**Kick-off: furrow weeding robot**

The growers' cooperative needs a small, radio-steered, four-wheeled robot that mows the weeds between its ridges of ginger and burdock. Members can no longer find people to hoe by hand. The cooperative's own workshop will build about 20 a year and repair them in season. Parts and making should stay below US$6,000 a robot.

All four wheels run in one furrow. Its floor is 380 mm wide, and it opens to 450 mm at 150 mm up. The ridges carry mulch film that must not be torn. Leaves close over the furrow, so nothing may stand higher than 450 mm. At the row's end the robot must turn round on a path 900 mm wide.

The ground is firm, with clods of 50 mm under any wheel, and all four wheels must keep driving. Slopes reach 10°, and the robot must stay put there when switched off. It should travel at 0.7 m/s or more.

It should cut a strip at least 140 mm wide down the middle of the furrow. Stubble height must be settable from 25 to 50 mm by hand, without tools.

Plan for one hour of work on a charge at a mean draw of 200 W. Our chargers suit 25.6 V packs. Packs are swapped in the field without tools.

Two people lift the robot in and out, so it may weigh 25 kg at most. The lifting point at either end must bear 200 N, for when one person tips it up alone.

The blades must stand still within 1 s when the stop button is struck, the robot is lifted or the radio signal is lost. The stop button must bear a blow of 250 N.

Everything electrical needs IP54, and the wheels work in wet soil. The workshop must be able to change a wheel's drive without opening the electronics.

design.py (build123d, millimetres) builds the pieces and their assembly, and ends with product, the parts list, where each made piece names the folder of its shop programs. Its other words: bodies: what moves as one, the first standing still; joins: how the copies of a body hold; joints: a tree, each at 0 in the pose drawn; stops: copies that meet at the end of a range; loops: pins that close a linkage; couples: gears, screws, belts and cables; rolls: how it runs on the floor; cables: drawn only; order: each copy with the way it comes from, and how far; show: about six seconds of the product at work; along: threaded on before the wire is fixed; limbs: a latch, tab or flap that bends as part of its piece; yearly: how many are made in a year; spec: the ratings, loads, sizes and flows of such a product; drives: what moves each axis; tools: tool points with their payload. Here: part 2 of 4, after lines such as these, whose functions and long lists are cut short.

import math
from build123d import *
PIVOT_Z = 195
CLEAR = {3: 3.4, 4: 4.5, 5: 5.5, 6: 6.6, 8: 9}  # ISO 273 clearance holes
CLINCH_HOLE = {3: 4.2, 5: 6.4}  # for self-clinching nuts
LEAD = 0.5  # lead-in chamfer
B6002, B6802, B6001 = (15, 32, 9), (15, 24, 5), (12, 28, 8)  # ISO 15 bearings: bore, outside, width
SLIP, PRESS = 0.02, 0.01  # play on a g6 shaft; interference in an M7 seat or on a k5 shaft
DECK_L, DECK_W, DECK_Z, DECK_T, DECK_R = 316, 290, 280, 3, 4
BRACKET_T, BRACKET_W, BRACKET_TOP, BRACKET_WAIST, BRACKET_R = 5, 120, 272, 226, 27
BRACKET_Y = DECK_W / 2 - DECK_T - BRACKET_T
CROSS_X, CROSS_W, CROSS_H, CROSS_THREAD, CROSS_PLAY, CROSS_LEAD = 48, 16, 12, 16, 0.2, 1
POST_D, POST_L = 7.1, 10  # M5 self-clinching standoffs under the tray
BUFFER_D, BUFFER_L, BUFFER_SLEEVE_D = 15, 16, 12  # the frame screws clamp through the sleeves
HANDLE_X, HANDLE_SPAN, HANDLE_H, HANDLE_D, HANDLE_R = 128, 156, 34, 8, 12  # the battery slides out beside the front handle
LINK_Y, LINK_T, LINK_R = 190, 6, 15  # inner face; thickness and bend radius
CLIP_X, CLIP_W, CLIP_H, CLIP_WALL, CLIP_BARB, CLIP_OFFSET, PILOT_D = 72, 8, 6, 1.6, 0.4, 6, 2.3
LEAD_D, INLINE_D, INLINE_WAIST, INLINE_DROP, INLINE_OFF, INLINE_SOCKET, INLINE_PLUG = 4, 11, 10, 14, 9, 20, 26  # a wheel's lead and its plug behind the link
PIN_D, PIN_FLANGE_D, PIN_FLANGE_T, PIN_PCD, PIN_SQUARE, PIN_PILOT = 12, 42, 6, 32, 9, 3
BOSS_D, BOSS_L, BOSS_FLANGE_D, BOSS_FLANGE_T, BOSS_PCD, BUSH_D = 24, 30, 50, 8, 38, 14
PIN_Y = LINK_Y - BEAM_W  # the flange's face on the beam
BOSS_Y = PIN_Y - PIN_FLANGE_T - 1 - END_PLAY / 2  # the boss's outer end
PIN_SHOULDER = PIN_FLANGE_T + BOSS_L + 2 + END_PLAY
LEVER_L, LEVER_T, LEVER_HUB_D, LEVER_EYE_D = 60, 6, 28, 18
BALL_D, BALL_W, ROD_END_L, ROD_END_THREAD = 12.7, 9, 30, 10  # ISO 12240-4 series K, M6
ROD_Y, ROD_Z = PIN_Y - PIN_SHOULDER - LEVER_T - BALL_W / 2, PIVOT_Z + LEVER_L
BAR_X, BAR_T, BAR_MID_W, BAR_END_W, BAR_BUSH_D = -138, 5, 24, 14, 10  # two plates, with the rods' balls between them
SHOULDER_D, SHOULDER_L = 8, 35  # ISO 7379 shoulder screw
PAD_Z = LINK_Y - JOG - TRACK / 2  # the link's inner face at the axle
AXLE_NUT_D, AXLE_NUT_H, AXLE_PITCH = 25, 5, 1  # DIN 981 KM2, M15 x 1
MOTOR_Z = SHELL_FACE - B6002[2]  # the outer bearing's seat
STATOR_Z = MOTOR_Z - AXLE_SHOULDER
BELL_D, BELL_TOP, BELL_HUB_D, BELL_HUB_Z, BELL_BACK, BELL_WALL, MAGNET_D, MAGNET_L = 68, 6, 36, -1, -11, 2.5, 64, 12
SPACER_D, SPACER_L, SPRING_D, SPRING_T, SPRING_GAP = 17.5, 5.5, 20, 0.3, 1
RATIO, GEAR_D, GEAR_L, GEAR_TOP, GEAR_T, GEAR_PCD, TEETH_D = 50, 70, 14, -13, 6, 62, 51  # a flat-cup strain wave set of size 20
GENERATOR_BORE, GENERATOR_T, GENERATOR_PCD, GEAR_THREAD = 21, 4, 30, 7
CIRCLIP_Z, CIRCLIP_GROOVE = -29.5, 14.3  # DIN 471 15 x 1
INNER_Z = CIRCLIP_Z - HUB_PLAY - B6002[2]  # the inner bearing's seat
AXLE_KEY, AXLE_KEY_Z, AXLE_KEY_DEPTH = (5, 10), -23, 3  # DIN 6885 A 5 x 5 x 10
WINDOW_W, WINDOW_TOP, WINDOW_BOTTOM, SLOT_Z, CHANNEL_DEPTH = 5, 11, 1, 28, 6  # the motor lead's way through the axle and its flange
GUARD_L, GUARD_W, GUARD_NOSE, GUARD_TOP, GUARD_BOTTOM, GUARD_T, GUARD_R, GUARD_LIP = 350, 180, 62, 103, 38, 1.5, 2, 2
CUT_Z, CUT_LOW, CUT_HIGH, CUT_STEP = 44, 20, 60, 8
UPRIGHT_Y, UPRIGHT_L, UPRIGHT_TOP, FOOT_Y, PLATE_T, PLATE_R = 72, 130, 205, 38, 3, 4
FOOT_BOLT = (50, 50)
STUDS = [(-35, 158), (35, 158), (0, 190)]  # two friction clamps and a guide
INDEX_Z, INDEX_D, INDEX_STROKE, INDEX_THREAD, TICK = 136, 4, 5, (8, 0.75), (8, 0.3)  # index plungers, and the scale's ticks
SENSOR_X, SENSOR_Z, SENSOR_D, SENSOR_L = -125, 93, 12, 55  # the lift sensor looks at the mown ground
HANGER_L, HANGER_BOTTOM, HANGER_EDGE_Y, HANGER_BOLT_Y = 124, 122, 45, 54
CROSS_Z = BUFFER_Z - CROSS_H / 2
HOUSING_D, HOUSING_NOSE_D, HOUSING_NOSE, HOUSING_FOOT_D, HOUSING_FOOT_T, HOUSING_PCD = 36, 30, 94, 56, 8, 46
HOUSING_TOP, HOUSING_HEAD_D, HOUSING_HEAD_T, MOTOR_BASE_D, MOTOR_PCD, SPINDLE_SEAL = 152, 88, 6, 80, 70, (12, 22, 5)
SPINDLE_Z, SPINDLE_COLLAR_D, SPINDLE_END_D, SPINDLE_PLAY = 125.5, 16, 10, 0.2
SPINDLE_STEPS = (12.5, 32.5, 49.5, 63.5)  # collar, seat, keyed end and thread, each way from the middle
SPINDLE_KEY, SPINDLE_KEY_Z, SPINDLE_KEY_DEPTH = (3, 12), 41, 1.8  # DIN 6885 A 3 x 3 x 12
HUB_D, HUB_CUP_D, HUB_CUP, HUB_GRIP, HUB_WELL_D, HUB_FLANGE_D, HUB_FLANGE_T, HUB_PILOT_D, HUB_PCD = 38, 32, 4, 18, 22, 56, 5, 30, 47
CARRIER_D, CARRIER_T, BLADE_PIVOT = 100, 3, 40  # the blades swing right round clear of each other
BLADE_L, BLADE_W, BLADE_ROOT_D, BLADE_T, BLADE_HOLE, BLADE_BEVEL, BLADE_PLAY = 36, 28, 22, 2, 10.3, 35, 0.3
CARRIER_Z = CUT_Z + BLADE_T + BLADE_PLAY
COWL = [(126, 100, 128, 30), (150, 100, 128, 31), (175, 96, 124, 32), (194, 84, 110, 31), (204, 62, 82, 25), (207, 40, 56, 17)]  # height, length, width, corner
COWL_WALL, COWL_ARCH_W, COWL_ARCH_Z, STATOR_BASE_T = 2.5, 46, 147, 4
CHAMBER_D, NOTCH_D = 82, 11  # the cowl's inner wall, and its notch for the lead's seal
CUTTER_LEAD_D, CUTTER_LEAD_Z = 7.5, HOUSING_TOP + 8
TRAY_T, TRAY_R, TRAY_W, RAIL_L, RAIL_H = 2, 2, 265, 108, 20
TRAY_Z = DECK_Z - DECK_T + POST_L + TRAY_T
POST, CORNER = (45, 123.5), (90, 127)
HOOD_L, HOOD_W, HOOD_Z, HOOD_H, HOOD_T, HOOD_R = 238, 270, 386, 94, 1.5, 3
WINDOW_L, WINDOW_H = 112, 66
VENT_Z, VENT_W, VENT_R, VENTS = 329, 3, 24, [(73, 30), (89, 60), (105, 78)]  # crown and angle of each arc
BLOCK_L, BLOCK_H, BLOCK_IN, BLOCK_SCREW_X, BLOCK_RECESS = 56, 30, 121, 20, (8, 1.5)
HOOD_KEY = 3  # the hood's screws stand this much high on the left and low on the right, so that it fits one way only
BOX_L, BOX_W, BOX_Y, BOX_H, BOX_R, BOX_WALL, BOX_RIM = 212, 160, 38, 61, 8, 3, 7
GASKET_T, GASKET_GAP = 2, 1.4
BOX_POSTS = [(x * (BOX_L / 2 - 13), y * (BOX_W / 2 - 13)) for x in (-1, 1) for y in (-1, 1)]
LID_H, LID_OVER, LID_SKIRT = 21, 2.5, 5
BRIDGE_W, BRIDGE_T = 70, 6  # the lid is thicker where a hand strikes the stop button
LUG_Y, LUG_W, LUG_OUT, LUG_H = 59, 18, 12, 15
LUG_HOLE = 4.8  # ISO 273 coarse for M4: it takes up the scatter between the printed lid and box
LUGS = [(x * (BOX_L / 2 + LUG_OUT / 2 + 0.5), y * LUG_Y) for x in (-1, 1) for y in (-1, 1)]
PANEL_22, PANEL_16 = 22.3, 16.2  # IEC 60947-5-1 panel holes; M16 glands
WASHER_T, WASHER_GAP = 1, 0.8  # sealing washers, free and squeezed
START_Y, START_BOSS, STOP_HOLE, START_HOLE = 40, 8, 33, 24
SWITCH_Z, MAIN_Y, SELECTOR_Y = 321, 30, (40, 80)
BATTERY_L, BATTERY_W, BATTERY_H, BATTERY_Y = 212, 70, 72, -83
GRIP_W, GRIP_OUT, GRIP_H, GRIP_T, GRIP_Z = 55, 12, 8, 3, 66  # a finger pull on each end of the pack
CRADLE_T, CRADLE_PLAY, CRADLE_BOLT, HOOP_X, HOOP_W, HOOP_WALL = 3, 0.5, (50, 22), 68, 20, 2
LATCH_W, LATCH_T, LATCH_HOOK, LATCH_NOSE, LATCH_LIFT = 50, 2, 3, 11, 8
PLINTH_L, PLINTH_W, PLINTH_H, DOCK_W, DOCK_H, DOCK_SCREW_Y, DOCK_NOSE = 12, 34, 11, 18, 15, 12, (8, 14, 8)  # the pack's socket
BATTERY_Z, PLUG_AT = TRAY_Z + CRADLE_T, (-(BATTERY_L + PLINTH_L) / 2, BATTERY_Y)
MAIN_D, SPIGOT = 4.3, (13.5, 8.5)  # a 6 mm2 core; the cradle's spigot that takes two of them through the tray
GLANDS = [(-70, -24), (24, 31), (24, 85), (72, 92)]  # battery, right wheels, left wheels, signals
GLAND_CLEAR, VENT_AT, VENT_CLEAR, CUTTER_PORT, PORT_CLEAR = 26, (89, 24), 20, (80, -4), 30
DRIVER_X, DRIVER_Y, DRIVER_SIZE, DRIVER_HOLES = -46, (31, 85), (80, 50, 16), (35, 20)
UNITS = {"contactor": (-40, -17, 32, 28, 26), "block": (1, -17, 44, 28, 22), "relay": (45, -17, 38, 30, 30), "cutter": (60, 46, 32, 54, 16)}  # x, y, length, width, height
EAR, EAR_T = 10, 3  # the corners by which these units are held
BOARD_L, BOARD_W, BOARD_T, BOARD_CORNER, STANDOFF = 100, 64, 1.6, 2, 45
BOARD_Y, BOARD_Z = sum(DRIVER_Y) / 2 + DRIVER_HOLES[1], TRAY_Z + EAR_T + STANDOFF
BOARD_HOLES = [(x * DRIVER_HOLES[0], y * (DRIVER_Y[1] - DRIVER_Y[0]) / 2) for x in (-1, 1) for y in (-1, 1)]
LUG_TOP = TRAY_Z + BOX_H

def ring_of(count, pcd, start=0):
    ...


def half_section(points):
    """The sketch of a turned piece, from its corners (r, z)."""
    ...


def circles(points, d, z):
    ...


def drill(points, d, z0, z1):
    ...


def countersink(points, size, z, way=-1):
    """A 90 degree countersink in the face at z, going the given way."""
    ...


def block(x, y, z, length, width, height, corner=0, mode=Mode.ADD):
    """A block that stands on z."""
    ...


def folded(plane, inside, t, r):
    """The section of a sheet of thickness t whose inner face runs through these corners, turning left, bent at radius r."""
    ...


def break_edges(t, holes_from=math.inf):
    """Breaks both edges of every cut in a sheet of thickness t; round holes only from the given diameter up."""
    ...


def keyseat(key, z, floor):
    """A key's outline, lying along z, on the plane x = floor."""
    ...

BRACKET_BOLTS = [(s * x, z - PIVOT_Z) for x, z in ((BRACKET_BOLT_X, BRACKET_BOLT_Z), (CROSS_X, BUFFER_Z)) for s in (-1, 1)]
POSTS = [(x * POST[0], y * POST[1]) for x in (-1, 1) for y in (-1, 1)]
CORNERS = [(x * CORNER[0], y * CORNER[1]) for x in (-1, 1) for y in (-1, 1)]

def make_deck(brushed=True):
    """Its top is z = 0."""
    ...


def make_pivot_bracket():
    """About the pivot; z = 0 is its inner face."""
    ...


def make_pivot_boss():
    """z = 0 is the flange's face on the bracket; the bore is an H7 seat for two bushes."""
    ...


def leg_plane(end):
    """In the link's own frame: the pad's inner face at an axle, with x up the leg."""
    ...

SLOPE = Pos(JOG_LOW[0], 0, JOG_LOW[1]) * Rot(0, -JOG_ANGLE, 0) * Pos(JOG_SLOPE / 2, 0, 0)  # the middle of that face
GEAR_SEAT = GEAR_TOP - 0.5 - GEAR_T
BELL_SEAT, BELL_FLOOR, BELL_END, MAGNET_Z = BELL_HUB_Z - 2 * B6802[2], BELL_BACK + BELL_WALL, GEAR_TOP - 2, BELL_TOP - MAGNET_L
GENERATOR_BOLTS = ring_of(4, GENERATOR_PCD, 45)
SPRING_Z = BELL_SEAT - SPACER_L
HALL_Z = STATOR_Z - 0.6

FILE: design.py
def make_wheel_stator():
    low, high = MAGNET_Z + 1, BELL_TOP - 1  # the laminations
    with BuildPart() as stator:
        revolve(half_section([(7.52, STATOR_Z), (7.52, BELL_HUB_Z), (8.75, BELL_HUB_Z), (8.75, BELL_HUB_Z + 1), (BELL_HUB_D / 2 + 1, BELL_HUB_Z + 1), (BELL_HUB_D / 2 + 1, low), (21, low),
                              (21, BELL_FLOOR + 1, 1), (27, BELL_FLOOR + 1, 1), (27, low), (28, low), (28, high), (27, high), (27, HALL_Z), (15, HALL_Z), (15, STATOR_Z)]), Axis.Z)
        block(9.5, 0, WINDOW_BOTTOM + 1, 7, WINDOW_W + 0.5, STATOR_Z, mode=Mode.SUBTRACT)  # the lead's notch
        with BuildSketch(Plane.XY.offset(BELL_FLOOR)):
            with PolarLocations(24.5, 18):
                Rectangle(8, 1.5)
        extrude(amount=STATOR_Z - BELL_FLOOR, mode=Mode.SUBTRACT)
    return stator.part


def make_ring(bore, outside, z0, z1):
    with BuildPart() as ring:
        revolve(half_section([(bore / 2, z0), (outside / 2, z0), (outside / 2, z1), (bore / 2, z1)]), Axis.Z)
    return ring.part


def make_wave_generator():
    """The oval plug with its thin bearing, drawn round"""
    r, back = TEETH_D / 2 - 0.7, GEAR_TOP - GENERATOR_T
    with BuildPart() as generator:
        revolve(half_section([(GENERATOR_BORE / 2, GEAR_TOP, 0.3), (GENERATOR_BORE / 2, back), (19, back), (19, GEAR_SEAT), (r, GEAR_SEAT, LEAD), (r, GEAR_TOP)]), Axis.Z)
        drill(GENERATOR_BOLTS, CLEAR[3], back, GEAR_TOP)
    return generator.part


def make_flexspline():
    """Its boss is keyed to the axle. Its 100 teeth aren't drawn"""
    r, bottom, top = TEETH_D / 2 - 0.2, GEAR_TOP - GEAR_L, SPRING_Z - SPRING_GAP
    with BuildPart() as spline:
        revolve(half_section([(7.5, top, 0.3), (7.5, CIRCLIP_Z + 1), (14, CIRCLIP_Z + 1), (14, bottom), (r, bottom), (r, GEAR_SEAT + GEAR_T), (r - 0.4, GEAR_SEAT + GEAR_T), (r - 0.4, bottom + 0.4),
                              (14, bottom + 0.4), (14, top - 4), (11, top - 4), (11, top)]), Axis.Z)
        block(7.5, 0, CIRCLIP_Z, 4.6, AXLE_KEY[0], top - CIRCLIP_Z, mode=Mode.SUBTRACT)
    return spline.part


def make_circular_spline():
    """It turns with the wheel, once in 51 turns of the rotor. Its 102 teeth aren't drawn"""
    with BuildPart() as spline:
        revolve(half_section([(TEETH_D / 2, GEAR_SEAT), ((GEAR_D - SLIP) / 2, GEAR_SEAT, 0.3), ((GEAR_D - SLIP) / 2, GEAR_SEAT + GEAR_T), (TEETH_D / 2, GEAR_SEAT + GEAR_T, LEAD)]), Axis.Z)
        drill(ring_of(6, GEAR_PCD), CLEAR[3], GEAR_SEAT, GEAR_SEAT + GEAR_T)
    return spline.part


def make_circlip():
    with BuildPart() as clip:
        extrude(circles([(0.4, 0)], 18.4, 0), 1)
        drill([(0, 0)], CIRCLIP_GROOVE, 0, 1)
        block(-9, 0, 0, 6, 2, 1, mode=Mode.SUBTRACT)
    return clip.part


# ================================================================ cutter
FOOT_BOLTS = [(x * FOOT_BOLT[0], y * FOOT_BOLT[1]) for x in (-1, 1) for y in (-1, 1)]
GUARD_UNDER = GUARD_TOP - GUARD_T
LIFTS = [z - CUT_Z for z in range(CUT_LOW, CUT_HIGH + 1, CUT_STEP)]  # the six settings of the tool
TICKS = [(x + math.copysign(7 + TICK[0] / 2, x), z + lift) for x, z in STUDS[:2] for lift in LIFTS]


def octagon(grow):
    """The front half of the guard's outline, grown all round."""
    slant = grow * math.tan(math.radians(22.5))
    x, y, side, nose = GUARD_L / 2 + grow, GUARD_W / 2 + grow, (GUARD_L - GUARD_W + GUARD_NOSE) / 2 + slant, GUARD_NOSE / 2 + slant
    return [(side, -y), (x, -nose), (x, nose), (side, y)]


def make_guard_top(brushed=True):
    with BuildPart() as top:
        with BuildSketch():
            Polygon(*octagon(GUARD_LIP), *[(-x, -y) for x, y in octagon(GUARD_LIP)], align=None)
            fillet(vertices(), 5)
        extrude(amount=GUARD_T)
        drill([(0, 0)], HOUSING_NOSE_D + 0.4, 0, GUARD_T)
        drill(ring_of(4, HOUSING_PCD), CLEAR[5], 0, GUARD_T)
        drill(FOOT_BOLTS, CLEAR[6], 0, GUARD_T)
        drill([(SENSOR_X, 0)], SENSOR_D + 0.5, 0, GUARD_T)
        if brushed:
            break_edges(GUARD_T)
    return top.part


def make_guard_skirt():
    """One of two halves; they are MIG welded to each other and stitch welded under the top."""
    y = GUARD_W / 2 - GUARD_T
    with BuildPart() as skirt:
        extrude(folded(Plane.XY, [(0, -y), *octagon(-GUARD_T), (0, y)], GUARD_T, GUARD_R), GUARD_UNDER - GUARD_BOTTOM, dir=(0, 0, 1))
    return skirt.part


def make_upright():
    """The left one, in the robot's frame."""
    y, z = UPRIGHT_Y - PLATE_T, GUARD_TOP + PLATE_T
    with BuildPart() as upright:
        extrude(folded(Plane.YZ, [(FOOT_Y, z), (y, z), (y, UPRIGHT_TOP)], PLATE_T, PLATE_R), UPRIGHT_L / 2, both=True)
        fillet(edges().filter_by(Axis.Y).group_by(Axis.Z)[-1] + edges().filter_by(Axis.Z).group_by(Axis.Y)[0], 8)
        drill([(s * FOOT_BOLT[0], FOOT_BOLT[1]) for s in (-1, 1)], CLEAR[6], GUARD_TOP, z)
        with BuildSketch(Plane.XZ.offset(-UPRIGHT_Y)):
            with Locations(*STUDS):
                Circle(6 / 2)  # self-clinching studs
            with Locations(*[(0, INDEX_Z - lift) for lift in LIFTS]):
                Circle((INDEX_D + 0.2) / 2)
        extrude(amount=PLATE_T, mode=Mode.SUBTRACT)
    return upright.part


def make_hanger():
    """The left one, in the robot's frame. The studs meet the ends of its slots, and show the height against its ticks."""
    z = CROSS_Z - PLATE_T
    with BuildPart() as hanger:
        extrude(folded(Plane.YZ, [(UPRIGHT_Y, HANGER_BOTTOM), (UPRIGHT_Y, z), (HANGER_EDGE_Y, z)], PLATE_T, PLATE_R), HANGER_L / 2, both=True)
        fillet(edges().filter_by(Axis.Y).group_by(Axis.Z)[0] + edges().filter_by(Axis.Z).group_by(Axis.Y)[0], 6)
        drill([(s * CROSS_X, HANGER_BOLT_Y) for s in (-1, 1)], CLINCH_HOLE[5], z, CROSS_Z)
        with BuildSketch(Plane.XZ.offset(-UPRIGHT_Y)):
            with Locations(*[(x, h + (CUT_LOW + CUT_HIGH) / 2 - CUT_Z) for x, h in STUDS]):
                SlotOverall(CUT_HIGH - CUT_LOW + 6.1, CLEAR[6], rotation=90)
            with Locations((0, INDEX_Z)):
                Circle(INDEX_THREAD[0] / 2)
        extrude(amount=-PLATE_T, mode=Mode.SUBTRACT)
        with BuildSketch(Plane.XZ.offset(-UPRIGHT_Y - PLATE_T)):
            with Locations(*TICKS):
                Rectangle(*TICK)
        extrude(amount=TICK[1], mode=Mode.SUBTRACT)
    return hanger.part


LOW_SEAT, HIGH_SEAT = SPINDLE_Z - SPINDLE_STEPS[0] - B6001[2], SPINDLE_Z + SPINDLE_STEPS[0]
SEAL_Z = LOW_SEAT - 1 - SPINDLE_SEAL[2]
HOUSING_SECTION = [(B6001[1] / 2, HOUSING_TOP, LEAD), (B6001[1] / 2, LOW_SEAT), (SPINDLE_SEAL[1] / 2, LOW_SEAT, 0.3), (SPINDLE_SEAL[1] / 2, SEAL_Z), (7, SEAL_Z), (7, HOUSING_NOSE), (HOUSING_NOSE_D / 2, HOUSING_NOSE, LEAD),
                   (HOUSING_NOSE_D / 2, GUARD_TOP), (HOUSING_FOOT_D / 2, GUARD_TOP, LEAD), (HOUSING_FOOT_D / 2, GUARD_TOP + HOUSING_FOOT_T), (HOUSING_D / 2, GUARD_TOP + HOUSING_FOOT_T),
                   (HOUSING_D / 2, HOUSING_TOP - HOUSING_HEAD_T), (HOUSING_HEAD_D / 2, HOUSING_TOP - HOUSING_HEAD_T), (HOUSING_HEAD_D / 2, HOUSING_TOP, LEAD)]
MOTOR_BOLTS, COWL_BOLTS = ring_of(4, MOTOR_PCD, 45), ring_of(2, MOTOR_PCD, 90)


def make_spindle_housing():
    """One H7 bore takes both 6001 bearings; the motor's pilot keeps them in."""
    with BuildPart() as housing:
        revolve(half_section(HOUSING_SECTION), Axis.Z)
        drill(ring_of(4, HOUSING_PCD), 5, GUARD_TOP, GUARD_TOP + HOUSING_FOOT_T)
        drill(MOTOR_BOLTS + COWL_BOLTS, CLEAR[4], HOUSING_TOP - HOUSING_HEAD_T, HOUSING_TOP)
    return housing.part


SLEEVE_SECTION = [(B6001[1] / 2 - 2, 0), (B6001[1] / 2 - 0.05, 0), (B6001[1] / 2 - 0.05, 2 * SPINDLE_STEPS[0]), (B6001[1] / 2 - 2, 2 * SPINDLE_STEPS[0])]


def make_bearing_sleeve():
    """It stands between the outer rings of the spindle's bearings."""
    with BuildPart() as sleeve:
        revolve(half_section(SLEEVE_SECTION), Axis.Z)
    return sleeve.part


def spindle_end(collar, seat, keyed, end):
    r, e = (B6001[0] + PRESS) / 2, (SPINDLE_END_D - SLIP) / 2
    return [(SPINDLE_COLLAR_D / 2, collar), (r, collar), (r, seat, 0.3), (e, seat), (e, keyed, LEAD), (3.1, keyed), (3.1, keyed + 2.5), (4, keyed + 2.5), (4, end, 0.8), (0, end)]


SPINDLE_SECTION = [(p[0], -p[1], *p[2:]) for p in spindle_end(*SPINDLE_STEPS)[::-1]] + spindle_end(*SPINDLE_STEPS)


def make_spindle():
    """Both ends are alike: a bearing seat, a keyed end and an M8 thread. The lower seat is hardened where the seal runs."""
    with BuildPart() as spindle:
        revolve(half_section(SPINDLE_SECTION), Axis.Z)
        for s in (-1, 1):
            extrude(keyseat(SPINDLE_KEY, s * SPINDLE_KEY_Z, SPINDLE_END_D / 2 - SPINDLE_KEY_DEPTH), SPINDLE_KEY[0], mode=Mode.SUBTRACT)
    return spindle.part


HUB_Z, HUB_SEAT = SPINDLE_Z - SPINDLE_STEPS[1], CARRIER_Z + CARRIER_T
SHIM_D, SHIM_T = 16, 1  # DIN 988 10 x 16 x 1: the spindle's narrow shoulder bears on steel
HUB_SECTION = [(HUB_CUP_D / 2, HUB_Z + HUB_CUP), (HUB_CUP_D / 2, HUB_Z), (SHIM_D / 2 + 0.2, HUB_Z), (SHIM_D / 2 + 0.2, HUB_Z - SHIM_T), (SPINDLE_END_D / 2, HUB_Z - SHIM_T, 0.3),
               (SPINDLE_END_D / 2, HUB_Z - HUB_GRIP), (HUB_WELL_D / 2, HUB_Z - HUB_GRIP), (HUB_WELL_D / 2, CARRIER_Z + 0.3),
               (HUB_PILOT_D / 2, CARRIER_Z + 0.3, LEAD), (HUB_PILOT_D / 2, HUB_SEAT), (HUB_FLANGE_D / 2, HUB_SEAT, LEAD), (HUB_FLANGE_D / 2, HUB_SEAT + HUB_FLANGE_T, LEAD),
               (HUB_D / 2, HUB_SEAT + HUB_FLANGE_T), (HUB_D / 2, HUB_Z + HUB_CUP, LEAD)]
KEYWAY_TO, DISC_BOLTS = SPINDLE_END_D / 2 + 1.4, ring_of(6, HUB_PCD, 30)


def make_blade_hub():
    """Its cup runs round the housing's nose as a labyrinth."""
    with BuildPart() as hub:
        revolve(half_section(HUB_SECTION), Axis.Z)
        block(KEYWAY_TO / 2, 0, HUB_Z - HUB_GRIP, KEYWAY_TO, SPINDLE_KEY[0], HUB_GRIP, mode=Mode.SUBTRACT)
        drill(DISC_BOLTS, CLEAR[3], HUB_SEAT, HUB_SEAT + HUB_FLANGE_T)
    return hub.part


def make_blade_disc():
    with BuildPart() as disc:
        extrude(circles([(0, 0)], CARRIER_D, 0), CARRIER_T)
        drill([(0, 0)], HUB_PILOT_D + 0.2, 0, CARRIER_T)
        drill(DISC_BOLTS, 3, 0, CARRIER_T)
        drill(ring_of(2, 2 * BLADE_PIVOT), CLEAR[6], 0, CARRIER_T)
    return disc.part


def make_blade(ground=True):
    """About its pivot. Both edges are bevelled, so that it cuts either way round."""
    run = BLADE_T / math.tan(math.radians(BLADE_BEVEL))
    with BuildPart() as blade:
        with BuildSketch():
            Circle(BLADE_ROOT_D / 2)
            half = [(0, -BLADE_ROOT_D / 2), (8, -BLADE_ROOT_D / 2), (14, -BLADE_W / 2), (BLADE_L, -BLADE_W / 2)]
            Polygon(*half, *[(x, -y) for x, y in half[::-1]], align=None)
            Circle(BLADE_HOLE / 2, mode=Mode.SUBTRACT)
        extrude(amount=BLADE_T)
        if ground:
            with BuildSketch(Plane.YZ):
                for s in (-1, 1):
                    Polygon(*[(s * BLADE_W / 2, 0), (s * BLADE_W / 2, BLADE_T), (s * (BLADE_W / 2 - run), BLADE_T)][::s], align=None)
            extrude(amount=BLADE_L, dir=(1, 0, 0), mode=Mode.SUBTRACT)
    return blade.part


def cowl_body(wall):
    sections = []
    for k, (z, length, width, corner) in enumerate(COWL):
        rise = k / (len(COWL) - 1)
        with BuildSketch(Plane.XY.offset(z - wall * (rise if k else 1))) as section:
            RectangleRounded(length - 2 * wall, width - 2 * wall, corner - wall)
        sections.append(section.sketch.face().outer_wire())
    return Solid.make_loft(sections)


CHAMBER_Z = HOUSING_TOP + GASKET_GAP


def notch(d):
    """A slot of width d that is open downward from the cutter's lead."""
    with BuildSketch(Plane.YZ) as sketch:
        with Locations((0, CUTTER_LEAD_Z)):
            Circle(d / 2)
            Rectangle(d, CUTTER_LEAD_Z - COWL_ARCH_Z, align=(Align.CENTER, Align.MAX))
    return sketch.sketch


def make_cowl():
    """It sheds clippings, and its inner wall shuts the motor in on a gasket. The motor's heat leaves through housing and guard."""
    foot = HOUSING_TOP + STATOR_BASE_T
    with BuildPart() as inner:
        add(make_ring(CHAMBER_D, CHAMBER_D + 2 * COWL_WALL, CHAMBER_Z, COWL[-1][0]))
        extrude(notch(NOTCH_D), CHAMBER_D, mode=Mode.SUBTRACT)
        extrude(circles(COWL_BOLTS, 9, foot), COWL[-1][0] - foot)
        add(cowl_body(COWL_WALL / 2), mode=Mode.INTERSECT)
    with BuildPart() as cowl:
        add(cowl_body(0))
        add(cowl_body(COWL_WALL), mode=Mode.SUBTRACT)
        add(inner.part)
        with BuildSketch(Plane.YZ):
            with Locations((0, COWL[0][0])):
                RectangleRounded(COWL_ARCH_W, 2 * (COWL_ARCH_Z - COWL[0][0]), 6)
        extrude(amount=COWL[0][1], both=True, mode=Mode.SUBTRACT)
        extrude(notch(CUTTER_LEAD_D + 1.5), COWL[0][1], mode=Mode.SUBTRACT)
        drill(COWL_BOLTS, 5, foot, foot + 9)  # M4 inserts
    return cowl.part


def make_cowl_gasket():
    with BuildPart() as gasket:
        extrude(circles([(0, 0)], HOUSING_HEAD_D, 0), GASKET_T)
        drill([(0, 0)], MOTOR_BASE_D + 0.4, 0, GASKET_T)
    return gasket.part


def make_lead_seal():
    """It slides into the cowl's notch with a lip on each side of the wall, stands on the gasket, and bears on the motor's base."""
    outside, squeeze = CHAMBER_D + 2 * COWL_WALL, 0.4
    lip = (CHAMBER_D - MOTOR_BASE_D) / 2 + squeeze
    with BuildPart() as seal:
        extrude(notch(NOTCH_D + 3), CHAMBER_D)
        add(make_ring(CHAMBER_D, outside, CHAMBER_Z, COWL[-1][0]), mode=Mode.SUBTRACT)
        extrude(notch(NOTCH_D + 2 * squeeze), CHAMBER_D)
        add(make_ring(CHAMBER_D - 2 * lip, outside + 2 * lip, CHAMBER_Z, COWL[-1][0]), mode=Mode.INTERSECT)
        with Locations(Plane((CHAMBER_D, 0, CUTTER_LEAD_Z), z_dir=(1, 0, 0))):
            Hole(CUTTER_LEAD_D / 2, CHAMBER_D)
    return seal.part


def make_cutter_stator():
    base, pilot = HOUSING_TOP + STATOR_BASE_T, HIGH_SEAT + B6001[2] + SPINDLE_PLAY
    with BuildPart() as stator:
        revolve(half_section([(11.5, pilot), (13.97, pilot, LEAD), (13.97, HOUSING_TOP), (MOTOR_BASE_D / 2, HOUSING_TOP), (MOTOR_BASE_D / 2, base), (17, base), (17, base + 2),
                              (25, base + 2, 1), (25, base + 25, 1), (14.5, base + 25), (14.5, base), (11.5, base)]), Axis.Z)
        extrude(circles(MOTOR_BOLTS, 9, base), 4)
        block(35, 0, base, 9, 12, 9)  # terminal
        drill(MOTOR_BOLTS, 4, HOUSING_TOP, base + 4)
        drill(COWL_BOLTS, CLEAR[4], HOUSING_TOP, base)
    return stator.part


ROTOR_Z = SPINDLE_Z + SPINDLE_STEPS[1]


def make_cutter_rotor():
    with BuildPart() as rotor:
        revolve(half_section([(SPINDLE_END_D / 2, ROTOR_Z), (13.5, ROTOR_Z), (13.5, ROTOR_Z + 24), (25.5, ROTOR_Z + 24), (25.5, ROTOR_Z + 1), (29, ROTOR_Z + 1), (29, ROTOR_Z + 28, 2), (11, ROTOR_Z + 28),
                              (11, ROTOR_Z + HUB_GRIP), (SPINDLE_END_D / 2, ROTOR_Z + HUB_GRIP)]), Axis.Z)
        block(KEYWAY_TO / 2, 0, ROTOR_Z, KEYWAY_TO, SPINDLE_KEY[0], HUB_GRIP, mode=Mode.SUBTRACT)
        drill(ring_of(6, 39), 8, ROTOR_Z + 24, ROTOR_Z + 28)
    return rotor.part


# ================================================================ tray, box and hood
def unit_bolts(name):
    x, y, length, width, _ = UNITS[name]
    return [(x + s * (length - EAR) / 2, y + s * (width - EAR) / 2) for s in (-1, 1)]


UNIT_NUTS = [p for name in UNITS for p in unit_bolts(name)] + [(DRIVER_X + s * DRIVER_HOLES[0], y - DRIVER_HOLES[1]) for y in DRIVER_Y for s in (-1, 1)]
UNIT_STUDS = UNIT_NUTS + [(DRIVER_X + x, BOARD_Y + y) for x, y in BOARD_HOLES]  # the board's standoffs hold the drivers' other corners
CRADLE_BOLTS = [(x * CRADLE_BOLT[0], BATTERY_Y + y * CRADLE_BOLT[1]) for x in (-1, 1) for y in (-1, 1)]
DOCK_SCREWS = [(PLUG_AT[0], PLUG_AT[1] + s * DOCK_SCREW_Y) for s in (-1, 1)]


def spigot(grow, z):
    with BuildSketch(Plane.XY.offset(z)) as sketch:
        with Locations(PLUG_AT):
            SlotOverall(SPIGOT[0] + 2 * grow, SPIGOT[1] + 2 * grow, rotation=90)
    return sketch.sketch


def make_tray():
    """Its top is z = 0. It is the box's floor and the drivers' heat sink; a slotted rail stands in each window of the hood."""
    with BuildPart() as tray:
        block(0, 0, -TRAY_T, HOOD_L, TRAY_W, TRAY_T, 3)
        for s in (-1, 1):
            block(0, s * (TRAY_W / 2 - 2), -TRAY_T, RAIL_L + 2 * TRAY_T, 8, TRAY_T, mode=Mode.SUBTRACT)  # bend reliefs
        with BuildSketch(Plane.YZ):
            with Locations((0, RAIL_H)):
                RectangleRounded(TRAY_W, 2 * (RAIL_H + TRAY_T), TRAY_R + TRAY_T)
                RectangleRounded(TRAY_W - 2 * TRAY_T, 2 * RAIL_H, TRAY_R, mode=Mode.SUBTRACT)
                Rectangle(TRAY_W, 2 * RAIL_H, align=(Align.CENTER, Align.MIN), mode=Mode.SUBTRACT)
        extrude(amount=RAIL_L / 2, both=True)
        with BuildSketch(Plane.XZ):
            with Locations((0, RAIL_H - 7)):
                SlotOverall(RAIL_L - 12, 6)
        extrude(amount=TRAY_W, both=True, mode=Mode.SUBTRACT)
        extrude(spigot(0.2, 0), -TRAY_T, mode=Mode.SUBTRACT)
        drill(POSTS + CORNERS + [(x, BOX_Y + y) for x, y in BOX_POSTS], CLEAR[5], -TRAY_T, 0)
        drill(UNIT_STUDS, 3, -TRAY_T, 0)  # self-clinching studs
        drill(CRADLE_BOLTS, CLINCH_HOLE[3], -TRAY_T, 0)
        drill(GLANDS, PANEL_16, -TRAY_T, 0)
        drill([CUTTER_PORT], PANEL_22, -TRAY_T, 0)
        drill([VENT_AT], 12.2, -TRAY_T, 0)
    return tray.part

def make_hood(brushed=True):
    """Its top is z = 0; it is open at both ends."""
    y = HOOD_W / 2 - HOOD_T
    with BuildPart() as hood:
        extrude(folded(Plane.YZ, [(y, -HOOD_H), (y, -HOOD_T), (-y, -HOOD_T), (-y, -HOOD_H)], HOOD_T, HOOD_R), HOOD_L / 2, both=True)
        fillet(edges().filter_by(Axis.Y).group_by(Axis.Z)[0], 2)
        with BuildSketch(Plane.XZ):
            with Locations((0, -HOOD_H)):
                RectangleRounded(WINDOW_L, 2 * WINDOW_H, 3)
            for crown, angle in VENTS:
                with BuildLine(mode=Mode.PRIVATE) as middle:
                    CenterArc((crown - VENT_R, VENT_Z - HOOD_Z), VENT_R, -angle / 2, angle)
                SlotArc(middle.line.edge(), VENT_W)
        extrude(amount=HOOD_W, both=True, mode=Mode.SUBTRACT)
        with Locations(*[Plane((x + u * BLOCK_SCREW_X, s * y, TRAY_Z + BLOCK_H / 2 + s * HOOD_KEY - HOOD_Z), z_dir=(0, s, 0)) for x in (-CORNER[0], CORNER[0]) for u in (-1, 1) for s in (-1, 1)]):
            Hole(CLEAR[4] / 2, HOOD_T)
        drill([(0, 0)], STOP_HOLE, -HOOD_T, 0)
        drill([(0, START_Y)], START_HOLE, -HOOD_T, 0)
        if brushed:
            break_edges(HOOD_T, START_HOLE)
    return hood.part


BLOCK_OUT = HOOD_W / 2 - HOOD_T
BLOCK_INSERTS = [Plane((s * BLOCK_SCREW_X, BLOCK_OUT, HOOD_KEY), z_dir=(0, 1, 0)).location for s in (-1, 1)]


def make_hood_bracket():
    """A left one, about its mid length and height; turned over it fits the right."""
    middle = (BLOCK_IN + BLOCK_OUT) / 2
    with BuildPart() as bracket:
        block(0, middle, -BLOCK_H / 2, BLOCK_L, BLOCK_OUT - BLOCK_IN, BLOCK_H, 1.5)
        drill([(0, CORNER[1])], CLEAR[5], -BLOCK_H / 2, BLOCK_H / 2)
        with Locations(*BLOCK_INSERTS):
            Hole(5 / 2)  # M4 inserts
        with Locations(*[Plane((s * BLOCK_L / 2, middle, HOOD_KEY), z_dir=(s, 0, 0)) for s in (-1, 1)]):
            Hole(BLOCK_RECESS[0] / 2, BLOCK_RECESS[1])
    return bracket.part


def box_outline(z, height, grow=0.0, mode=Mode.ADD):
    block(0, 0, z, BOX_L + 2 * grow, BOX_W + 2 * grow, height, max(BOX_R + grow, 1), mode)


def make_box():
    """Four walls with a rim at each end; z = 0 is the tray. Posts and lugs limit the gaskets' squeeze."""
    top = BOX_H - GASKET_GAP
    with BuildPart() as box:
        box_outline(GASKET_GAP, top - GASKET_GAP)
        box_outline(GASKET_GAP + BOX_WALL, top - GASKET_GAP - 2 * BOX_WALL, -BOX_WALL, Mode.SUBTRACT)
        box_outline(0, BOX_H, -BOX_RIM, Mode.SUBTRACT)
        for x, y in BOX_POSTS:
            block(x + math.copysign(2.5, x), y + math.copysign(2.5, y), GASKET_GAP, 17, 17, 12, 4)
        extrude(circles(BOX_POSTS, 11, 0), GASKET_GAP)
        drill(BOX_POSTS, 6, 0, 10)  # M5 inserts
        for x, y in LUGS:
            block(math.copysign(BOX_L / 2 + LUG_OUT / 2 - 1, x), y, BOX_H - LID_SKIRT - LUG_H, LUG_OUT + 2, LUG_W - 4, LUG_H - 0.5, 2)
            block(x + math.copysign(1.2, x), y, BOX_H - LID_SKIRT - 0.5, LUG_OUT - 3.4, LUG_W - 4, 0.5, 2)
        drill(LUGS, 5, BOX_H - LID_SKIRT - 9, BOX_H)  # M4 inserts
        with Locations(Plane((-BOX_L / 2, MAIN_Y - BOX_Y, SWITCH_Z - TRAY_Z), z_dir=(-1, 0, 0))):
            Hole(PANEL_22 / 2, BOX_WALL)
        with Locations(*[Plane((BOX_L / 2, y - BOX_Y, SWITCH_Z - TRAY_Z), z_dir=(1, 0, 0)) for y in SELECTOR_Y]):
            Hole(PANEL_16 / 2, BOX_WALL)
    return box.part


def make_lid():
    """z = 0 is its face on the gasket."""
    with BuildPart() as lid:
        box_outline(-LID_SKIRT, LID_H + LID_SKIRT, LID_OVER)
        fillet(edges().group_by(Axis.Z)[-1], 3)
        for x, y in LUGS:
            block(math.copysign(BOX_L / 2 + LUG_OUT / 2 + 0.5, x), y, -LID_SKIRT, LUG_OUT + 1, LUG_W, LUG_H + LID_SKIRT, 2)
        extrude(circles([(0, START_Y - BOX_Y)], 38, LID_H), START_BOSS)
        box_outline(-LID_SKIRT, LID_SKIRT, 0.4, Mode.SUBTRACT)
        box_outline(0, BOX_WALL, -BOX_RIM, Mode.SUBTRACT)
        box_outline(BOX_WALL, LID_H - 2 * BOX_WALL, -1, Mode.SUBTRACT)
        block(0, 0, LID_H - BRIDGE_T, BRIDGE_W, BOX_W, BRIDGE_T - BOX_WALL)
        drill([(0, START_Y - BOX_Y)], 32, 0, LID_H + START_BOSS - BOX_WALL)
        drill([(0, -BOX_Y), (0, START_Y - BOX_Y)], PANEL_22, 0, LID_H + START_BOSS)
        drill(LUGS, LUG_HOLE, -LID_SKIRT, LID_H)
        drill(LUGS, 8, LUG_H - 5, LID_H)
    return lid.part


def make_gasket():
    with BuildPart() as gasket:
        box_outline(0, GASKET_T)
        box_outline(0, GASKET_T, -BOX_RIM, Mode.SUBTRACT)
    return gasket.part


LATCH_X, LATCH_Z = HOOP_X + HOOP_W / 2, BATTERY_Z + BATTERY_H + CRADLE_PLAY  # the latch's root
DOCK_Z = BATTERY_Z + PLINTH_H


def make_battery_cradle():
    """In the robot's frame. The pack slides in from the front, through two hoops and onto its socket; the latch rides over it and drops behind its edge."""
    hook, low, top = BATTERY_L / 2 + 0.3, BATTERY_Z + BATTERY_H - LATCH_HOOK, LATCH_Z + LATCH_T
    with BuildPart() as cradle:
        block(-PLINTH_L / 2, BATTERY_Y, TRAY_Z, BATTERY_L + PLINTH_L, BATTERY_W - 4, CRADLE_T, 3)
        for s in (-1, 1):
            with BuildSketch(Plane.YZ.offset(s * HOOP_X)):
                with Locations((BATTERY_Y, (BATTERY_Z + LATCH_Z) / 2)):
                    RectangleRounded(BATTERY_W + 2 * (CRADLE_PLAY + HOOP_WALL), LATCH_Z - BATTERY_Z + 2 * CRADLE_T, 4)
                    RectangleRounded(BATTERY_W + 2 * CRADLE_PLAY, LATCH_Z - BATTERY_Z, 2.5, mode=Mode.SUBTRACT)
            extrude(amount=HOOP_W / 2, both=True)
        with BuildSketch(Plane.XZ.offset(-BATTERY_Y)):  # the latch, with its ramp and thumb tab
            Polygon((LATCH_X, LATCH_Z), (hook, LATCH_Z), (hook, low), (hook + 2, low), (hook + LATCH_NOSE, top), (hook + LATCH_NOSE, top + LATCH_T), (hook + 3, top), (LATCH_X, top), align=None)
        extrude(amount=LATCH_W / 2, both=True)
        block(*PLUG_AT, BATTERY_Z, PLINTH_L, PLINTH_W, PLINTH_H)
        extrude(spigot(0, TRAY_Z), -TRAY_T - 1)
        extrude(spigot(-1.75, DOCK_Z), TRAY_Z - TRAY_T - 1 - DOCK_Z, mode=Mode.SUBTRACT)
        drill(DOCK_SCREWS, PILOT_D, DOCK_Z - 8, DOCK_Z)
        drill(CRADLE_BOLTS, CLEAR[3], TRAY_Z, BATTERY_Z)
        countersink(CRADLE_BOLTS, 3, BATTERY_Z)
    return cradle.part


def make_control_board():
    with BuildPart() as board:
        block(0, 0, 0, BOARD_L, BOARD_W, BOARD_T, BOARD_CORNER)
        drill(BOARD_HOLES, 3.2, 0, BOARD_T)
    return board.part


# ================================================================ bought electrics, drawn to their outside sizes
def make_battery():
    length, width, height = DOCK_NOSE
    with BuildPart() as battery:
        block(0, 0, 0, BATTERY_L, BATTERY_W, BATTERY_H)
        fillet(edges().filter_by(Axis.X), 3)
        chamfer(edges().group_by(Axis.X)[0], 2)
        block(-BATTERY_L / 2, 0, PLINTH_H + (DOCK_H - height) / 2 - 0.1, 2 * length + 1, width + 0.2, height + 0.2, mode=Mode.SUBTRACT)  # its contacts
    return battery.part


def make_battery_plug():
    """The fixed half of the pack's connector, standing on z = 0; the pack slides onto its nose."""
    length, width, height = DOCK_NOSE
    with BuildPart() as plug:
        block((PLINTH_L + length) / 2, 0, (DOCK_H - height) / 2, length, width, height)
        chamfer(edges().group_by(Axis.X)[-1], 1.5)
        block(0, 0, 0, PLINTH_L, DOCK_W, DOCK_H, 1)
        block(0, 0, 0, PLINTH_L, 2 * DOCK_SCREW_Y + 6, EAR_T, 2)
        drill([(0, -DOCK_SCREW_Y), (0, DOCK_SCREW_Y)], CLEAR[3], 0, EAR_T)
    return plug.part


def make_gauge():
    with BuildPart() as gauge:
        block(BATTERY_L / 2 + 1.5, -6, 13, 3, 24, 19)
    return gauge.part


def make_grip():
    """The front one, in the battery's frame; fingers hook under it."""
    x = BATTERY_L / 2
    with BuildPart() as grip:
        block(x + GRIP_OUT / 2, 0, GRIP_Z - GRIP_H, GRIP_OUT, GRIP_W, GRIP_H)
        fillet(edges().filter_by(Axis.Z).group_by(Axis.X)[-1], 4)
        block(x, 0, GRIP_Z - GRIP_H, 2 * (GRIP_OUT - GRIP_T), GRIP_W - 2 * GRIP_T, GRIP_H - GRIP_T, mode=Mode.SUBTRACT)
    return grip.part


SOCKET_H = 8
DRIVER_SOCKETS = {"power": (-2, -10), "signal": (-14, 0)}
DRIVER_POSTS = [(x * DRIVER_HOLES[0], y * DRIVER_HOLES[1]) for x in (-1, 1) for y in (-1, 1)]
CUTTER_SOCKETS = {"phases": (5, -18, 18, 10, 14), "power": (-7, 2, 10, 12, SOCKET_H), "signal": (-6, 18, 8, 12, SOCKET_H)}


def ears(points, height):
    """Corners that are cut down to a foot, with a hole for a stud."""
    for x, y in points:
        block(x, y, EAR_T, EAR, EAR, height, mode=Mode.SUBTRACT)
    drill(points, CLEAR[3], 0, EAR_T)


def make_wheel_driver():
    length, width, height = DRIVER_SIZE
    with BuildPart() as driver:
        block(0, 0, 0, length, width, height, 2)
        ears(DRIVER_POSTS, height)
        for x, y in DRIVER_SOCKETS.values():
            block(x, y, height, 8, 14, SOCKET_H, 1)
        for s in (-1, 1):
            block(22, s * 7, height, 12, 12, SOCKET_H + 2, 1)  # spring terminals for a harness
    return driver.part


def make_unit(name, sockets=()):
    """A potted unit that two studs and nuts hold on the tray; in the tray's frame."""
    x, y, length, width, height = UNITS[name]
    with BuildPart() as unit:
        block(x, y, 0, length, width, height, 2)
        ears(unit_bolts(name), height)
        for dx, dy, a, b, h in sockets:
            block(x + dx, y + dy, height, a, b, h, 1)
    return unit.part


INLINE_FACE, INLINE_NOSE = CLIP_W / 2 + 2, (7.5, 8)


def make_wheel_socket():
    """On the harness; z = 0 is the middle of the waist that the clip holds."""
    r, waist, d, depth = INLINE_D / 2, CLIP_W / 2 + 0.2, *INLINE_NOSE
    with BuildPart() as socket:
        revolve(half_section([(0, -INLINE_SOCKET), (3.5, -INLINE_SOCKET), (r, 8 - INLINE_SOCKET), (r, -waist), (INLINE_WAIST / 2, -waist), (INLINE_WAIST / 2, waist), (r, waist), (r, INLINE_FACE),
                              (d / 2, INLINE_FACE, LEAD), (d / 2, INLINE_FACE - depth), (0, INLINE_FACE - depth)]), Axis.Z)
        block(0, d / 2, INLINE_FACE - depth, 1.4, 1.6, depth - 1)  # key
    return socket.part


def make_wheel_plug():
    """On the motor's lead, in the socket's frame. It passes through the hub's 15 mm bores."""
    r, d, depth = INLINE_D / 2, *INLINE_NOSE
    with BuildPart() as plug:
        revolve(half_section([(0, INLINE_FACE - depth + 0.5), (d / 2 + 0.02, INLINE_FACE - depth + 0.5, LEAD), (d / 2 + 0.02, INLINE_FACE), (r, INLINE_FACE), (r, INLINE_PLUG - 8), (3.5, INLINE_PLUG), (0, INLINE_PLUG)]), Axis.Z)
        block(0, d / 2, INLINE_FACE - depth, 1.6, 2, depth, mode=Mode.SUBTRACT)
    return plug.part


def make_underslung(bolts, length, width, height, corner):
    """The receiver or the buzzer, hanging from z = 0."""
    with BuildPart() as unit:
        block(0, 0, -height, length, width, height, corner)
        chamfer(edges().group_by(Axis.Z)[0], 1.5)
        drill(bolts, 3, -7, 0)
    return unit.part


def make_panel_part(barrel, depth, front):
    """A switch with a threaded barrel behind the panel's face, z = 0; front is the outline before it."""
    with BuildPart() as switch:
        revolve(half_section([(0, -12), (barrel / 2, -12), (barrel / 2, 0), *front]), Axis.Z)
        block(0, 0, -depth, barrel * 0.68, barrel * 0.68, depth - 12, 1)
    return switch.part


def make_stop_head():
    with BuildPart() as head:
        revolve(half_section([(0, 8), (10, 8), (10, 24), (15, 25), (15, 30), (12, 33), (0, 34)]), Axis.Z)
    return head.part


def make_selector():
    with BuildPart() as selector:
        add(make_panel_part(16, 22, [(10, 0), (10, 5, 1), (0, 5)]))
        block(0, -5, 5, 6, 26, 8, 2.5)
    return selector.part


# ================================================================ standard parts
def hexagon(across, z):
    with BuildSketch(Plane.XY.offset(z)) as sketch:
        RegularPolygon(across / 2, 6, major_radius=False)
    return sketch.sketch


HEADS = {"ISO4762": {3: (5.5, 3, 2.5), 4: (7, 4, 3), 5: (8.5, 5, 4), 6: (10, 6, 5)}, "ISO7380": {3: (5.7, 1.65, 2), 4: (7.6, 2.2, 2.5), 5: (9.5, 2.75, 3), 6: (10.5, 3.3, 4)},
         "ISO10642": {3: (6.72, 1.86, 2), 4: (8.96, 2.48, 2.5)}}  # across, high, key
NUTS = {"ISO4032": {8: (13, 6.8, 6.8)}, "ISO4035": {6: (10, 3, 3), 8: (13, 4, 4), 12: (18, 6, 6)}, "ISO10511": {3: (5.5, 2.4, 4), 5: (8, 4.7, 6.2), 6: (10, 5.2, 7), 8: (13, 6.8, 9.2)}}  # across, hexagon, overall


def make_screw(kind, d, length):
    across, high, key = HEADS[kind][d]
    r, shank = across / 2, [(0, -length), (d / 2, -length, d / 10)]
    head = {"ISO4762": [(d / 2, 0), (r, 0), (r, high, d / 10), (0, high)],
            "ISO7380": [(d / 2, 0), (r, 0), (r, 0.15 * high), (0.9 * r, 0.4 * high), (0.7 * r, 0.75 * high), (0.42 * r, high), (0, high)],
            "ISO10642": [(d / 2, -high), (r, 0), (0, 0)]}[kind]
    with BuildPart() as screw:
        revolve(half_section(shank + head), Axis.Z)
        extrude(hexagon(key, head[-1][1]), -0.55 * high, mode=Mode.SUBTRACT)
    return screw.part


def make_nut(d, across, high, overall):
    with BuildPart() as nut:
        extrude(hexagon(across, 0), high)
        if overall > high:
            extrude(circles([(0, 0)], 0.92 * across, high), overall - high)
        drill([(0, 0)], d, 0, overall)
    return nut.part


def make_turned(*points):
    with BuildPart() as part:
        revolve(half_section(points), Axis.Z)
    return part.part


def make_blade_bolt():
    """z = 0 is the back of its hexagon head."""
    with BuildPart() as bolt:
        revolve(half_section([(0, 0), (5, 0), (5, BLADE_T + BLADE_PLAY), (3, BLADE_T + BLADE_PLAY), (3, 14, 0.6), (0, 14)]), Axis.Z)
        extrude(hexagon(16, 0), -3.5)
    return bolt.part


def make_shoulder_screw():
    r = (SHOULDER_D - 0.04) / 2
    with BuildPart() as screw:
        revolve(half_section([(0, -SHOULDER_L - 9.5), (3, -SHOULDER_L - 9.5, 0.6), (3, -SHOULDER_L), (r, -SHOULDER_L), (r, 0), (6.5, 0), (6.5, 5.5, 0.5), (0, 5.5)]), Axis.Z)
        extrude(hexagon(4, 5.5), -3.3, mode=Mode.SUBTRACT)
    return screw.part


def make_bearing(size, inner_d):
    """Its inner and its outer ring."""
    return make_ring(size[0], inner_d, 0, size[2]), make_ring(inner_d + 0.2, size[1], 0, size[2])


def make_bush(bore, outside, flange, length):
    """z = 0 is the back of its flange."""
    return make_turned((bore / 2 + 0.01, 1), (bore / 2 + 0.01, 1 - length), (outside / 2 + 0.02, 1 - length, 0.3), (outside / 2 + 0.02, 0), (flange / 2, 0), (flange / 2, 1))


def make_seal(bore, outside, width):
    """Rotary seal with two lips. The sprung one points to +z."""
    r, o = bore / 2, outside / 2 + 0.1
    return make_turned((r - 0.05, 0), (o, 0, 0.3), (o, width), (o - 1, width), (o - 1, 1.2), (r + 1.8, 1.2), (r + 1.4, width - 0.6), (r + 0.3, width - 0.6), (r - 0.1, width - 1.4), (r + 0.6, 0.8))


def make_o_ring(root, cord):
    """On a groove's root radius."""
    with BuildPart() as ring:
        Torus(root + cord / 2, cord / 2)
    return ring.part


def make_axle_nut():
    with BuildPart() as nut:
        revolve(half_section([(B6002[0] / 2, 0), (AXLE_NUT_D / 2, 0), (AXLE_NUT_D / 2, AXLE_NUT_H, 1), (B6002[0] / 2, AXLE_NUT_H)]), Axis.Z)
        with BuildSketch():
            with PolarLocations(AXLE_NUT_D / 2, 4, 45):
                Rectangle(4, 4)
        extrude(amount=AXLE_NUT_H, mode=Mode.SUBTRACT)
    return nut.part


def make_key(key, z, floor):
    with BuildPart() as part:
        extrude(keyseat(key, z, floor), key[0])
    return part.part


INDEX_L, INDEX_COLLAR, INDEX_BACK = 16, (4, 7), 0.3  # the barrel is locked a little short of the sliding upright


def make_index_body():
    """An index plunger's barrel; z = 0 is its face."""
    r, (low, high) = INDEX_D / 2, INDEX_COLLAR
    with BuildPart() as body:
        extrude(circles([(0, 0)], INDEX_THREAD[0], 0), INDEX_L - 5)
        extrude(hexagon(10, INDEX_L - 5), 5)
        revolve(half_section([(0, 0), (r + 0.03, 0), (r + 0.03, low), (r + 0.8, low), (r + 0.8, high + INDEX_STROKE), (r + 0.03, high + INDEX_STROKE), (r + 0.03, INDEX_L), (0, INDEX_L)]), Axis.Z, mode=Mode.SUBTRACT)
    return body.part


def make_index_pin():
    """Its pin and knob. A quarter turn holds it out; that catch and the spring aren't drawn"""
    r, (low, high), knob = INDEX_D / 2, INDEX_COLLAR, INDEX_L + 0.5
    return make_turned((0, 0.5 - INDEX_STROKE), (r, 0.5 - INDEX_STROKE, LEAD), (r, low), (r + 0.75, low), (r + 0.75, high), (r, high), (r, knob), (5, knob), (5, knob + 5), (8, knob + 8), (8, knob + 12, 1), (0, knob + 12))


def make_rod_end():
    """The housing, its shank along +x."""
    with BuildPart() as eye:
        Cylinder(10, 6.75)
        block(10, 0, -6.75 / 2, 8, 9, 6.75)
        with BuildSketch(Plane.YZ.offset(12)):
            Circle(5)
        extrude(amount=ROD_END_L - 12)
        Sphere(BALL_D / 2 + 0.02, mode=Mode.SUBTRACT)
        with Locations(Plane.YZ.offset(ROD_END_L)):
            Hole(3, ROD_END_THREAD + 4)
    return eye.part


def make_rod_ball():
    with BuildPart() as ball:
        Sphere(BALL_D / 2)
        Cylinder(BALL_D, BALL_W, mode=Mode.INTERSECT)
        Hole(3.02)
    return ball.part


def make_gland():
    with BuildPart() as gland:
        revolve(half_section([(0, -8), (8, -8), (8, 0), (7.6, 0), (7.6, 5.5), (10.6, 5.5), (10.6, 19), (7.6, 25), (0, 25)]), Axis.Z)
        extrude(hexagon(19, 0), 3.5)
        drill([(0, 0)], 10, -8, 25)
    return gland.part


def make_gland_seal(d, places):
    """The insert that a gland's cap squeezes onto its leads. They pass with bare contacts, and their housings are clipped on inside the box."""
    with BuildPart() as seal:
        extrude(circles([(0, 0)], 10.8, 12), 10)
        drill(places, d, 12, 22)
    return seal.part


def make_grommet(bore, hole, wall, lip):
    """In a wall from z = 0 down."""
    b, r = bore / 2, hole / 2
    return make_turned((b, lip, 0.4 * lip), (b, -wall - lip, 0.4 * lip), (r - lip / 4, -wall - lip), (r + 0.6 * lip, -wall - 0.3 * lip), (r + 0.6 * lip, -wall), (r, -wall), (r, 0), (r + lip, 0), (r + lip, lip, lip / 2))


# ================================================================ places
SIDES = {"left": 1, "right": -1}
WHEELS = {"front left": (1, 1), "rear left": (-1, 1), "front right": (1, -1), "rear right": (-1, -1)}
FLIP = Rot(180, 0, 0)


def side(s, y, z=PIVOT_Z):
    """A frame on one side of the robot: y is up and z points outward."""
    return Plane((0, s * y, z), x_dir=(-s, 0, 0), z_dir=(0, s, 0)).location


def sides(y, z=PIVOT_Z):
    return [side(s, y, z) for s in SIDES.values()]


def at(frames, points=((0, 0),), z=0.0, flip=False):
    """A place at each point of each frame; flipped, a screw comes from below."""
    return [frame * Pos(x, y, z) * (FLIP if flip else Location()) for frame in frames for x, y in points]


HERE = [Location()]
LINKS = sides(LINK_Y)
LEGS = [side(s, LINK_Y) * leg_plane(-e * s).location for e, s in WHEELS.values()]
HUBS = [leg * Pos(0, 0, -PAD_Z) for leg in LEGS]
CLIPS = [side(s, LINK_Y) * Pos(-e * s * CLIP_X, 0, 0) for e, s in WHEELS.values()]
CLIP_SCREWS = [place for leg, clip, (e, s) in zip(LEGS, CLIPS, WHEELS.values()) for place in (leg * SLOPE * Rot(0, 0, 180 * (e * s > 0)), clip)]
INLINES = [clip * Pos(0, -INLINE_DROP, -INLINE_OFF) * Rot(0, -90 * e * s, 0) for clip, (e, s) in zip(CLIPS, WHEELS.values())]
HALVES = [Location(), Rot(0, 0, 180)]
LEVERS = sides(PIN_Y - PIN_SHOULDER - LEVER_T)
ROD_EYES = [place for s in SIDES.values() for place in (Plane((0, s * ROD_Y, ROD_Z), x_dir=(-1, 0, 0), z_dir=(0, s, 0)).location, Pos(BAR_X, s * ROD_Y, ROD_Z))]
ROD_L = -BAR_X - 2 * (ROD_END_L - ROD_END_THREAD) - 3
BLADES = [Rot(0, 0, a) * Pos(BLADE_PIVOT, 0, CUT_Z) for a in (0, 180)]
INDEXES = sides(UPRIGHT_Y + INDEX_BACK, INDEX_Z)
BLOCKS = [Pos(e * CORNER[0], 0, TRAY_Z + BLOCK_H / 2) * turn for turn in (Location(), FLIP) for e in (-1, 1)]
BOX, BATTERY = Pos(0, BOX_Y, TRAY_Z), Pos(0, BATTERY_Y, BATTERY_Z)
BOARD = Pos(DRIVER_X, BOARD_Y, BOARD_Z)
STOP, START = Pos(0, 0, LUG_TOP + LID_H), Pos(0, START_Y, LUG_TOP + LID_H + START_BOSS)
MAIN = Plane((-BOX_L / 2, MAIN_Y, SWITCH_Z), x_dir=(0, -1, 0), z_dir=(-1, 0, 0)).location
SELECTORS = [Plane((BOX_L / 2, y, SWITCH_Z), x_dir=(0, 1, 0), z_dir=(1, 0, 0)).location for y in SELECTOR_Y]
DECK_UNDER, TRAY_UNDER = DECK_Z - DECK_T, TRAY_Z - TRAY_T
PORTS, VENT, OUTLET = at(HERE, GLANDS, TRAY_UNDER, True), Pos(*VENT_AT, TRAY_UNDER) * FLIP, Pos(*CUTTER_PORT, TRAY_UNDER) * FLIP
SEALED = Pos(0, 0, WASHER_GAP)
HOOD_INSERTS = [bracket * insert for bracket in BLOCKS for insert in BLOCK_INSERTS]
WHEEL_CORES, MAIN_CORES, SIGNAL_CORES = ring_of(2, LEAD_D + 0.4), ring_of(2, MAIN_D + 0.4, 90), ring_of(3, 4.6)  # holes of the glands' inserts
OUTLET_NOSE, OUTLET_D, OUTLET_L = (3, 14), 20, 44  # the cutter lead's screwed coupling
NYLON_T, WAVE_GAP = 1.6, 0.6
CLAMP_SPRING = (6.4, 12, 0.3)  # light enough for a hand to slide the tool; the locknuts are set to WAVE_GAP

SCREWS = {"Boss screw": ("ISO10642", 4, 12), "Bracket screw": ("ISO7380", 6, 16), "Buffer screw": ("ISO4762", 6, 35), "Clevis screw": ("ISO7380", 5, 12), "Rod screw": ("ISO4762", 6, 16),
          "Bar screw": ("ISO4762", 6, 30), "Pin screw": ("ISO4762", 5, 8), "Link screw": ("ISO7380", 5, 20), "Axle screw": ("ISO10642", 4, 16), "Generator screw": ("ISO4762", 3, 10),
          "Spline screw": ("ISO7380", 3, 12), "Cap screw": ("ISO10642", 3, 10), "Wheel screw": ("ISO7380", 5, 12),
          "Rim screw": ("ISO7380", 4, 16), "Hanger screw": ("ISO7380", 5, 20), "Foot screw": ("ISO7380", 6, 14), "Housing screw": ("ISO7380", 5, 10), "Motor screw": ("ISO4762", 4, 14),
          "Cowl screw": ("ISO4762", 4, 16), "Disc screw": ("ISO4762", 3, 8), "Tray screw": ("ISO7380", 5, 12), "Corner screw": ("ISO4762", 5, 40), "Box screw": ("ISO7380", 5, 10),
          "Lid screw": ("ISO4762", 4, 20), "Hood screw": ("ISO7380", 4, 8), "Cradle screw": ("ISO10642", 3, 8), "Board screw": ("ISO7380", 3, 8), "Signal screw": ("ISO7380", 3, 8)}
LOCKNUTS = {"Bracket nut": ("ISO10511", 6), "Handle nut": ("ISO4032", HANDLE_D), "Handle locknut": ("ISO10511", HANDLE_D), "Link nut": ("ISO10511", 5), "Lever nut": ("ISO10511", 8), "Rod nut": ("ISO4035", 6),
            "Bar nut": ("ISO10511", 6), "Clamp nut": ("ISO10511", 6), "Foot nut": ("ISO10511", 6), "Spindle nut": ("ISO10511", 8), "Blade nut": ("ISO10511", 6), "Unit nut": ("ISO10511", 3)}


def copies(part, places):
    return [place * part for place in places]


def screws(name, places):
    return copies(make_screw(*SCREWS[name]), places)


def nuts(name, places):
    kind, d = LOCKNUTS[name]
    return copies(make_nut(d, *NUTS[kind][d]), places)


if __name__ == "__main__":
    wheel_inner, wheel_outer = make_bearing(B6002, 20.4)
    rotor_inner, rotor_outer = make_bearing(B6802, 17.9)
    spindle_inner, spindle_outer = make_bearing(B6001, 17.1)
    wheel_seats = [hub * Pos(0, 0, z) for hub in HUBS for z in (MOTOR_Z, INNER_Z)]
    rotor_seats = [hub * Pos(0, 0, BELL_SEAT + z) for hub in HUBS for z in (0, B6802[2])]
    spindle_seats = [Pos(0, 0, z) for z in (LOW_SEAT, HIGH_SEAT)]
    spindle_ends = [Pos(0, 0, SPINDLE_Z) * turn for turn in (FLIP, Location())]
    tapping_screw = make_turned((0, -9.5), (0.3, -9.5), (1.45, -7.2), (1.45, 0), (2.75, 0), (2.75, 1.4), (1.8, 2.4), (0, 2.4))
    clip_screw = make_turned((0, -12), (0.3, -12), (1.5, -9.6), (1.5, 0), (2.85, 0), (2.85, 1.4), (1.9, 2.5), (0, 2.5))
    m4_insert, m8_washer = make_ring(4, 5, -6, 0), make_ring(8.4, 16, 0, 1.6)
    studs = sides(UPRIGHT_Y - PLATE_T, 0)
    assembly = Compound(children=[
        Pos(0, 0, DECK_Z) * make_deck(),  # Deck-1
        *copies(make_ring(5, POST_D, 0, POST_L), at(HERE, POSTS + CORNERS, DECK_UNDER)),  # Tray post
        *copies(make_pivot_bracket(), sides(BRACKET_Y)),  # Pivot bracket
        *copies(make_pivot_boss(), sides(BRACKET_Y)),  # Pivot boss
        *copies(make_bush(PIN_D, BUSH_D, 20, 12), [f * p for f in sides(BOSS_Y) for p in (Location(), Pos(0, 0, -BOSS_L) * FLIP)]),  # Pivot bush
        *screws("Boss screw", at(sides(BRACKET_Y), ring_of(4, BOSS_PCD, 45), BRACKET_T)),  # Boss screw
        *screws("Bracket screw", at(sides(DECK_W / 2), BRACKET_BOLTS[:2])),  # Bracket screw
        *nuts("Bracket nut", at(sides(BRACKET_Y), BRACKET_BOLTS[:2], flip=True)),  # Bracket nut
        *copies(make_ring(6.2, BUFFER_SLEEVE_D, 0, BUFFER_L), at(sides(DECK_W / 2), BRACKET_BOLTS[2:])),  # Buffer sleeve
        *copies(make_ring(BUFFER_SLEEVE_D + 0.04, BUFFER_D, 0.5, BUFFER_L - 0.5), at(sides(DECK_W / 2), BRACKET_BOLTS[2:])),  # Buffer
        *screws("Buffer screw", at(sides(DECK_W / 2), BRACKET_BOLTS[2:], BUFFER_L)),  # Buffer screw
